**Hand-over after customer visit: 45 degree up elbow for the overhead fibre raceway**

The customer runs patch cords through data halls in our open-topped overhead raceway. The route must climb over beams and ducts, so they need an elbow that turns a level run upward by 45 degrees. Cords arrive with plugs fitted and are laid in from above. We expect to sell 10,000 a year.

**Must fit our channels and couplers**
- Inside section: 120 mm wide at the floor, 137 mm at the rim, 97 mm deep, with straight walls.
- A coupler covers 38 mm of each end, which must be straight there. Its pads lie 16 mm outside the channel's inner faces.
- Four M5 bolts per coupler, with square heads 17 mm across and 4 mm thick, slide in from the end. Our slots are 24 mm wide outside with a 12 mm mouth.
- Bolt axes: two square to the floor, 54 mm apart about the middle; one square to each wall, 72.8 mm above the cable floor at the wall's inner face.
- The elbow fits either way round.

**Targets**
- No cord bends below 30 mm radius, even pulled taut under the cover.
- At most 225 mm of level run, overall.
- At most 350 g: a fitter holds it overhead with one hand.
- 50 N on the floor, cords plus a pressing hand, with at most 2 mm sag. Only the couplers hold the elbow.
- Joints can be 0.4 mm out of line. A cord pulled in from the channel must not catch on the elbow's edge.
- UL 94 V-0, indoor air up to 45 °C, no earth bonding, yellow throughout.
- Fitted and swapped without tools, with the cords still connected.
- A curved cover will be drawn to suit. It needs a firm seat and must clip on and off by hand.

We are a plastics moulding shop. Slides in our moulds travel only square to the mould's opening.

---

**How tight the bend may be**

The cord that decides the bend is the taut one. In an up elbow the centre of the bend lies above the channel, so a loose cord lies on the floor at the largest radius, and a taut one lifts until it meets the cover at the rim. The rim is 97 mm above the cable floor, so the floor's radius has to exceed the cord's limit by that much.

Two straight legs cut and joined at a mitre would be the shortest layout. But the rim and the cover would then meet in a crease, and a taut cord would bend round it at almost no radius. The bend has to be an arc.

I set the underside of the floor at 135 mm radius. With a 3 mm floor, the cable face is at 132 mm and the rim at 35 mm, against the 30 mm allowed. The 225 mm limit would admit about 167 mm. That adds some 25 mm of channel, or about 35 g, and uses up all the slack in length and more than that in mass for a radius the cords don't need.

Each leg is 57 mm long: 44 mm carries the bolt slots, which covers the coupler's 38 mm, and 13 mm is plain. With one leg level, the length is 57 + 135 sin 45° + 57 cos 45° + 13 sin 45° = 202 mm. The last term is the slot rail under the rising end.

**Material and wall**

Bent sheet steel would carry the load, but it needs bonding and has edges to guard. Plastic needs neither. Between flame-retardant ABS and rigid PVC I take PVC: its chlorine makes it hard to burn, and it softens at around 75 °C, well above 45 °C. The yellow goes into the pellet, so a scratch doesn't show.

Sag and mass set the wall from either side. I treat the floor as a long strip 120 mm wide, hinged at the walls, with the whole 50 N at one point. Its stiffness is D = 2,700 × 3³ / (12 × 0.86) ≈ 7,100 N·mm, and the sag is 0.017 × 50 × 120² / 7,100 ≈ 1.7 mm. A 2.5 mm wall gives 3.0 mm by the same working and fails. A 4 mm wall adds about 80 g and takes the elbow to about 395 g, which also fails. At 3 mm, ribs included, the plastic comes to roughly 232 cm³ × 1.4 g/cm³ ≈ 325 g.

The ribs are there for the heat. At 45 °C PVC is nearly a fifth softer, and the sag of a plain floor grows to 1.7 / 0.82 ≈ 2.1 mm. So four ribs cross the underside of the bend, 8 mm high, about 1.8 mm thick and 26 mm apart. One rib with its 26 mm of floor has a second moment of area of about 500 mm⁴. Carrying the whole 50 N alone at 45 °C, it sags 50 × 120³ / (48 × 2,700 × 0.82 × 500) ≈ 1.6 mm, and its neighbours help. That is the sag as the load goes on; creep under the cords comes on top. The four weigh about 9 g. They stand along the mould's opening, so they need no slide, and they leave the middle of the floor free for the sprue.

The section given means walls that lean out 5 degrees. I blend them into the floor at only 1 mm radius inside and 4 mm outside, which keeps the wall even. A 12 mm radius would keep the lowest cords out of a sharp corner, but the section given shows none: against a sharp channel corner the elbow's edge, even flared by 0.5 mm, would stand 12 × (1 / sin 47.5° − 1) − 0.5 ≈ 3.8 mm proud and catch cords. At each end the cable face flares by 0.5 mm over 1.9 mm, and the flare's own corners are sharp. So the elbow's edge lies below the channel's floor, and outside its corners, even when the joint is 0.4 mm out.

**Holding the bolt heads**

The pads are 16 mm from the inner faces, so on a 3 mm wall each rail stands 13 mm high. Jaws of 2.5 mm leave 19 mm inside the 24 mm rail. A 17 mm square head slides in but can't turn. Hooks 2.6 mm thick close the slot to its 12 mm mouth, and a centred head overlaps each hook by 2.5 mm.

The slot is 10.4 mm deep behind the hooks, and a 4 mm head could tilt in that. A ridge on each jaw, 3 mm high and 2 mm thick, leaves a pocket of 5.2 mm for the head. The pocket's corners are 0.8 mm radius, less than the head's 1 mm of side play, so the head bears flat on the hooks. A 0.4 mm lead-in round each entry helps a fitter who is working by feel.

**Getting eight slots out of the mould**

At 10,000 a year one single-cavity steel mould is enough. Separate rails would mean eight more pieces to fix to every elbow, and milling would mean 80,000 T-slots a year. I want the slots moulded finished.

The mould opens along the bisector of the bend. Both ends are then formed alike, which suits an elbow that must fit either way round, and the leaning walls still have about 4.6 degrees of draft on the legs. But each leg runs 22.5 degrees off square to the opening, and our slides can't follow it. Opening square to one leg would let a slide serve that end only; the other would be 45 degrees off, and the two ends would be made by different means.

So each end gets a loose core: four tapered fingers on a yoke, laid into the cavity, ejected with the elbow and drawn off along its leg. A second pair takes the next shot. I estimate 15 s of handling a shot, or about 42 hours a year.

This asks for slots that are straight, open at the end face and drafted 0.5 degree. Over 44 mm the head's pocket narrows from 19 × 5.2 mm to 18.2 × 4.4 mm, which still clears a 17 × 4 mm head.

The sprue enters under the middle of the floor, away from the cords. The farthest corner is about 200 mm of flow away, some 65 wall thicknesses, which is reasonable for PVC.

**Seating and catching the cover**

A bead along the rim could hold a snap-on cover, but the cover's side would have to spread along a tight curve all at once. I carry the upper jaw of the side slots on round the bend as a ledge instead. It is 2.5 mm thick with a skirt turned down at its outer edge. It stiffens the top of the wall and gives the cover a firm stop. Above it the lip stands about 12.5 mm high and thins to 2 mm at the rim, to locate the cover sideways.

At the middle of the bend each ledge has a window, 8 × 13.5 mm, with a lug on the wall inside it. A tab on the cover rides down the lug's ramp and springs in under its flat underside, 4.5 mm out from the wall. A finger pulls the tab out again. Both mould halves reach the lug, one from above through the window and one from below, so it needs no slide.

**Fitting it**

The elbow is one piece with nothing bought in but the coloured compound. The shop moulds it, draws the loose cores, cuts the sprue and gauges both ends. On site:

1. The couplers' bolts are put in place with their thumb nuts loose.
2. The elbow is pushed into the first coupler, so that the bolt heads slide into its slots, and the second coupler and the rising channel follow.
3. The floors are checked flush and the nuts tightened.
4. The cords are laid in and the cover clipped on.

To swap it, the cover comes off and the cords are lifted out, still connected. The eight nuts are loosened, the couplers slide back along the channels, and the elbow drops out downward.

**Check against the brief**

- 45 degree turn, either way round: met as drawn; the two ends are identical. Both are gauged after moulding, since warp could spoil this.
- Channel section: met, 120 mm wide at the floor, 137 mm at the rim and 97 mm deep, with a 1 mm radius in the floor corners. Bolt positions and pads: met, 54 mm apart in the floor, 72.8 mm up each wall, and 3 + 13 = 16 mm out.
- Straight engagement: met, 44 mm of slot for 38 mm.
- Cord radius: met, 35 mm at the rim, provided the cover's inner face lies no more than 5 mm above the rim.
- Length: met, 202 mm.
- Mass: met, about 325 g against 350 g.
- 50 N with 2 mm sag: not shown yet. The working gives about 1.6 mm at 45 °C with one rib taking it all, but the cords stay on for years and PVC creeps. Their share has to be worked out with the compound's creep modulus, and the ribs made deeper if the total passes 2 mm; still to be tested, at that heat.
- Joint step: met as drawn for cords pulled onto the elbow, but by only 0.1 mm, so the end gauge has to check the flare too, corners included. In the other direction it depends on the channel's own edge.
- UL 94 V-0: to be tested on the chosen compound, which must hold the rating at 1.2 mm: at the end faces the flare thins the lip to 1.5 mm, and the lead-ins thin the slot ridges to 1.2 mm.
- No bonding, yellow: met.
- 45 °C: met for softening; the sag at that heat is to be worked out and tested, as above.
- Tool-free fitting and swapping: met, provided the couplers' bolts have thumb nuts.
- Cover: seat met, on a ledge about 12.5 mm wide along each wall; the catch is to be tested with the cover's tab.
- 10,000 a year: met. At about a minute a shot, that is some 170 hours.

I accept three weak spots. The loose cores need a hand at every shot. The window takes most of the ledge's width at mid-bend, so the wall is least stiffened there. And the hooks are plastic under a bolt's clamping force, so they need a test at finger tightness and 45 °C before release.

design.py (build123d, millimetres) builds the pieces and their assembly, and ends with product, the parts list, where each made piece names the folder of its shop programs. Its other words: order: each copy with the way it comes from, and how far; stands: false if it is held, hung or bolted down; mounted: what a wall, door or bench holds; part_of: the larger machine; carries: the load of its use; yearly: how many are made in a year; spec: the ratings, loads, sizes and flows of such a product; tools: tool points with their payload.

FILE: design.py
"""Fibre raceway, 45 degree up elbow, 120 x 100: one moulding in rigid PVC (UL 94 V-0)."""

from math import cos, radians, tan

from build123d import *


# Channel; heights count from the floor's underside
WIDTH = 120
HEIGHT = 100
WALL = 3
LEAN = 5  # of each wall, outward
CORNER_R = 1  # inside, floor to wall
LIP_T = 2  # at the rim; the lip's outside is drafted toward it
BEND = 45
BEND_R = 135  # of the floor's underside
LEG = 57
FLARE = 0.5  # of the cable face at each end, so that cords ride over a step at the joint
FLARE_ANGLE = 15

# Cross ribs under the floor, sized for PVC at 45 °C
RIBS_AT = (-16.5, -5.5, 5.5, 16.5)  # degrees from the middle of the bend, which is left to the sprue
RIB_L = 110
RIB_T = 2  # at the root; drafted toward the tip
RIB_H = 8

# Rails: T-slots to the raceway maker's own sizes, given at the ends, where they are widest.
# The pocket for a bolt head of 17 x 4 tapers from 19 x 5.2 to 18.2 x 4.4
RAIL_W = 24
RAIL_H = 13
RAIL_L = 44
SIDE_RAIL_Z = 75.5
FLOOR_RAIL_PITCH = 54
JAW = 2.5
HOOK = 2.6
MOUTH_W = 12
RIDGE_AT = 4.2  # from the wall
RIDGE_T = 2
RIDGE_H = 3
LEAD_IN = 0.4  # round each slot's entry
LEAD_ANGLE = 30

# Ledges, each with a window and a catch for the cover
LEDGE_T = 2.5
WINDOW_L = 13.5
WINDOW_W = 8
CATCH_OUT = 4.5
CATCH_H = 5.5
CATCH_LAND = 1
CATCH_ARC = 4.5  # its width, in degrees of the bend

# Moulding
DRAFT = 1
SLOT_DRAFT = 0.5  # along the leg
WINDOW_DRAFT = 3
EDGE_R = 0.8
HOOK_R = 0.5  # on a hook's inner edge
SLOT_R = 0.8  # less than a bolt head's side play, so that the head bears flat on the hooks


def slope(angle):
    return tan(radians(angle))


def inside_x(z):
    return WIDTH / 2 + (z - WALL) * slope(LEAN)


def outside_x(z):
    return inside_x(z) + WALL / cos(radians(LEAN))


def lip_x(z):
    return inside_x(HEIGHT) + LIP_T + (HEIGHT - z) * slope(DRAFT)


def station(angle, along=0):
    """The plane across the channel, at an angle from the middle of the bend and so far along the tangent."""
    return Plane(Pos(Z=BEND_R) * Rot(X=-angle) * Pos(0, -along, -BEND_R) * Plane.XZ.location)


# The piece is symmetric about XZ and YZ; its origin is the middle of the floor's underside.
BEND_AXIS = Axis((0, 0, BEND_R), (1, 0, 0))
ENDS = [Plane(Rot(Z=turn) * station(BEND / 2, LEG).location) for turn in (0, 180)]
INWARD = [end.location * Rot(Y=180) for end in ENDS]

# A rail's own frame: x across the slot (downward on the right wall), y out from the wall.
SIDE_RAILS = [Pos(s * outside_x(SIDE_RAIL_Z), SIDE_RAIL_Z) * Rot(Z=-s * (90 + LEAN)) for s in (1, -1)]
FLOOR_RAILS = [Pos(s * FLOOR_RAIL_PITCH / 2, 0) * Rot(Z=180) for s in (1, -1)]

# The ledge is the side rails' upper jaw, carried on round the bend.
LEDGE_TOP = -RAIL_W / 2
LEDGE_UNDER = LEDGE_TOP + LEDGE_T
SKIRT_EDGE = -MOUTH_W / 2 + RAIL_L * slope(SLOT_DRAFT)
SKIRT_T = HOOK - (SKIRT_EDGE - LEDGE_UNDER) * slope(LEAN + 2 * DRAFT)  # at its edge


def on_wall(across, out):
    """A point of the right side rail's frame, in the channel's section."""
    return (SIDE_RAILS[0] * Pos(across, out)).position


def channel_section(railed):
    """The U with its lips, and either its ledges or its four rails, still solid."""
    lip_z = on_wall(LEDGE_TOP + LEDGE_T / 2, 0).Y
    heel, corner = (outside_x(0), 0), (inside_x(WALL), WALL)
    with BuildSketch() as section:
        Polygon((0, 0), heel, (outside_x(lip_z), lip_z), (lip_x(lip_z), lip_z), (lip_x(HEIGHT), HEIGHT),
                (inside_x(HEIGHT), HEIGHT), corner, (0, WALL), align=None)
        if railed:
            with Locations(SIDE_RAILS[0], FLOOR_RAILS[0]):
                Trapezoid(RAIL_W, RAIL_H, 90 - DRAFT, align=(Align.CENTER, Align.MIN))
        else:
            with Locations(SIDE_RAILS[0]):
                Polygon((LEDGE_TOP, 0), (LEDGE_UNDER, 0), (LEDGE_UNDER, RAIL_H - HOOK), (SKIRT_EDGE, RAIL_H - SKIRT_T),
                        (SKIRT_EDGE, RAIL_H), (LEDGE_TOP + RAIL_H * slope(DRAFT), RAIL_H), align=None)
        edges = section.vertices().filter_by(lambda v: v.X > WALL)
        fillet(edges.sort_by_distance(corner)[2:], EDGE_R)
        fillet(section.vertices().sort_by_distance(heel)[0], CORNER_R + WALL)
        fillet(section.vertices().sort_by_distance(corner)[0], CORNER_R)
        mirror(about=Plane.YZ)
    return section.sketch


def t_slot():
    """A slot in its rail's frame, from the entry along +z: a bolt's head lies between the hooks and the ridges."""
    half = RAIL_W / 2 - JAW
    with BuildPart() as slot:
        with BuildSketch() as entry:
            Rectangle(2 * half, RAIL_H - HOOK, align=(Align.CENTER, Align.MIN))
            Rectangle(MOUTH_W, RAIL_H + HOOK, align=(Align.CENTER, Align.MIN))
            with Locations((-half, RIDGE_AT), (half, RIDGE_AT)):
                SlotOverall(2 * RIDGE_H, RIDGE_T, mode=Mode.SUBTRACT)
            fillet(entry.vertices().group_by(Axis.Y)[-2].sort_by(Axis.X)[1:3], HOOK_R)
            fillet(entry.vertices().filter_by(lambda v: abs(v.X) > half - SLOT_R), SLOT_R)
        extrude(amount=RAIL_L)
        draft(slot.faces().filter_by(Plane.XY, reverse=True), Plane.XY, SLOT_DRAFT)
        with BuildSketch():
            offset(entry.sketch, LEAD_IN, kind=Kind.INTERSECTION)
        extrude(amount=2 * LEAD_IN, taper=LEAD_ANGLE)
    return slot.part


def flare():
    """The widening of the channel at an end, from the end along +z; its sharp corners clear the channel's own."""
    top = HEIGHT + WALL
    with BuildPart() as mouth:
        with BuildSketch():
            Polygon((-inside_x(WALL), WALL), (inside_x(WALL), WALL), (inside_x(top), top), (-inside_x(top), top), align=None)
            offset(amount=FLARE, kind=Kind.INTERSECTION)
        extrude(amount=WALL, taper=FLARE_ANGLE)
    return mouth.part


def make_elbow(slotted=True):
    """The elbow; unslotted, it is the shape that the mould's two halves enclose."""
    channel, railed, slot, mouth = channel_section(False), channel_section(True), t_slot(), flare()
    with BuildPart() as elbow:
        # Bend, and legs as far as the rails
        with BuildSketch(station(BEND / 2)):
            add(channel)
        revolve(axis=BEND_AXIS, revolution_arc=BEND)
        with BuildSketch(*[end.offset(-LEG) for end in ENDS]):
            add(channel)
        extrude(amount=LEG - RAIL_L)

        # Ribs across the underside, upright so that the mould can open
        with BuildSketch(*[Plane(origin=station(angle).origin).offset(WALL / 2) for angle in RIBS_AT]):
            Rectangle(RIB_L, RIB_T)
        extrude(amount=-RIB_H - WALL / 2, taper=DRAFT)

        # Ends with their rails
        with BuildSketch(*ENDS):
            add(railed)
        extrude(amount=-RAIL_L)

        # Flares and T-slots
        with Locations(*INWARD):
            add(mouth, mode=Mode.SUBTRACT)
            if slotted:
                with Locations(*SIDE_RAILS, *FLOOR_RAILS):
                    add(slot, mode=Mode.SUBTRACT)

        # Windows through the ledges
        ledge = on_wall(LEDGE_TOP, 0).Y
        with BuildSketch(Plane.XY.offset(ledge + LEDGE_T / 2)):
            with GridLocations(2 * (lip_x(ledge) + EDGE_R) + WINDOW_W, 0, 2, 1):
                RectangleRounded(WINDOW_W, WINDOW_L, SLOT_R)
        extrude(amount=-2.5 * LEDGE_T, taper=WINDOW_DRAFT, mode=Mode.SUBTRACT)

        # Catches: a ramp on top, flat underneath
        nose = CATCH_OUT - CATCH_LAND * slope(LEAN + WINDOW_DRAFT)
        with BuildSketch(station(CATCH_ARC / 2)):
            Polygon(on_wall(LEDGE_UNDER, 0), on_wall(LEDGE_UNDER, CATCH_OUT), on_wall(LEDGE_UNDER - CATCH_LAND, nose),
                    on_wall(LEDGE_UNDER - CATCH_H, 0), align=None)
            mirror(about=Plane.YZ)
        revolve(axis=BEND_AXIS, revolution_arc=CATCH_ARC)
    return elbow.part


if __name__ == "__main__":
    elbow = make_elbow()
    front_leg_level = Location((0, LEG, RAIL_H + BEND_R), (BEND / 2, 0, 0)) * Pos(Z=-BEND_R)
    assembly = Compound(children=[
        front_leg_level * elbow,  # Elbow-1
    ])

product = {
    "name": "Fibre raceway 45 degree up elbow, 120 x 100",
    "yearly": 10000,
    "pieces": {"Elbow": {"folder": "elbow", "material": "PVC", "finish": "#ffc40a plastic"}},
    "order": [{"put": ["Elbow-1"]}],
    "stands": False,
    "mounted": ["Elbow-1"],  # it hangs overhead, held only at its ends, by two couplers that are sold separately
    "part_of": "overhead fibre raceway",
    "carries": [{"on": ["Elbow-1"], "newtons": 50}],  # a full fill of cords, and a hand that presses them in
    "spec": {
        "size": [166.5, 202, 163.5],
        "grams": 325,
        "mates": [],  # no public standard: each end takes the maker's own coupler, 120 x 100, 137 inside the rim, on four T-slots
        # Its release is the couplers' eight thumb nuts: these are undone and the couplers slid back first
        "swap": {"pull": [0, 0, -1], "grip": "Elbow-1", "tools": False},
        "watts": 0,
    },
}
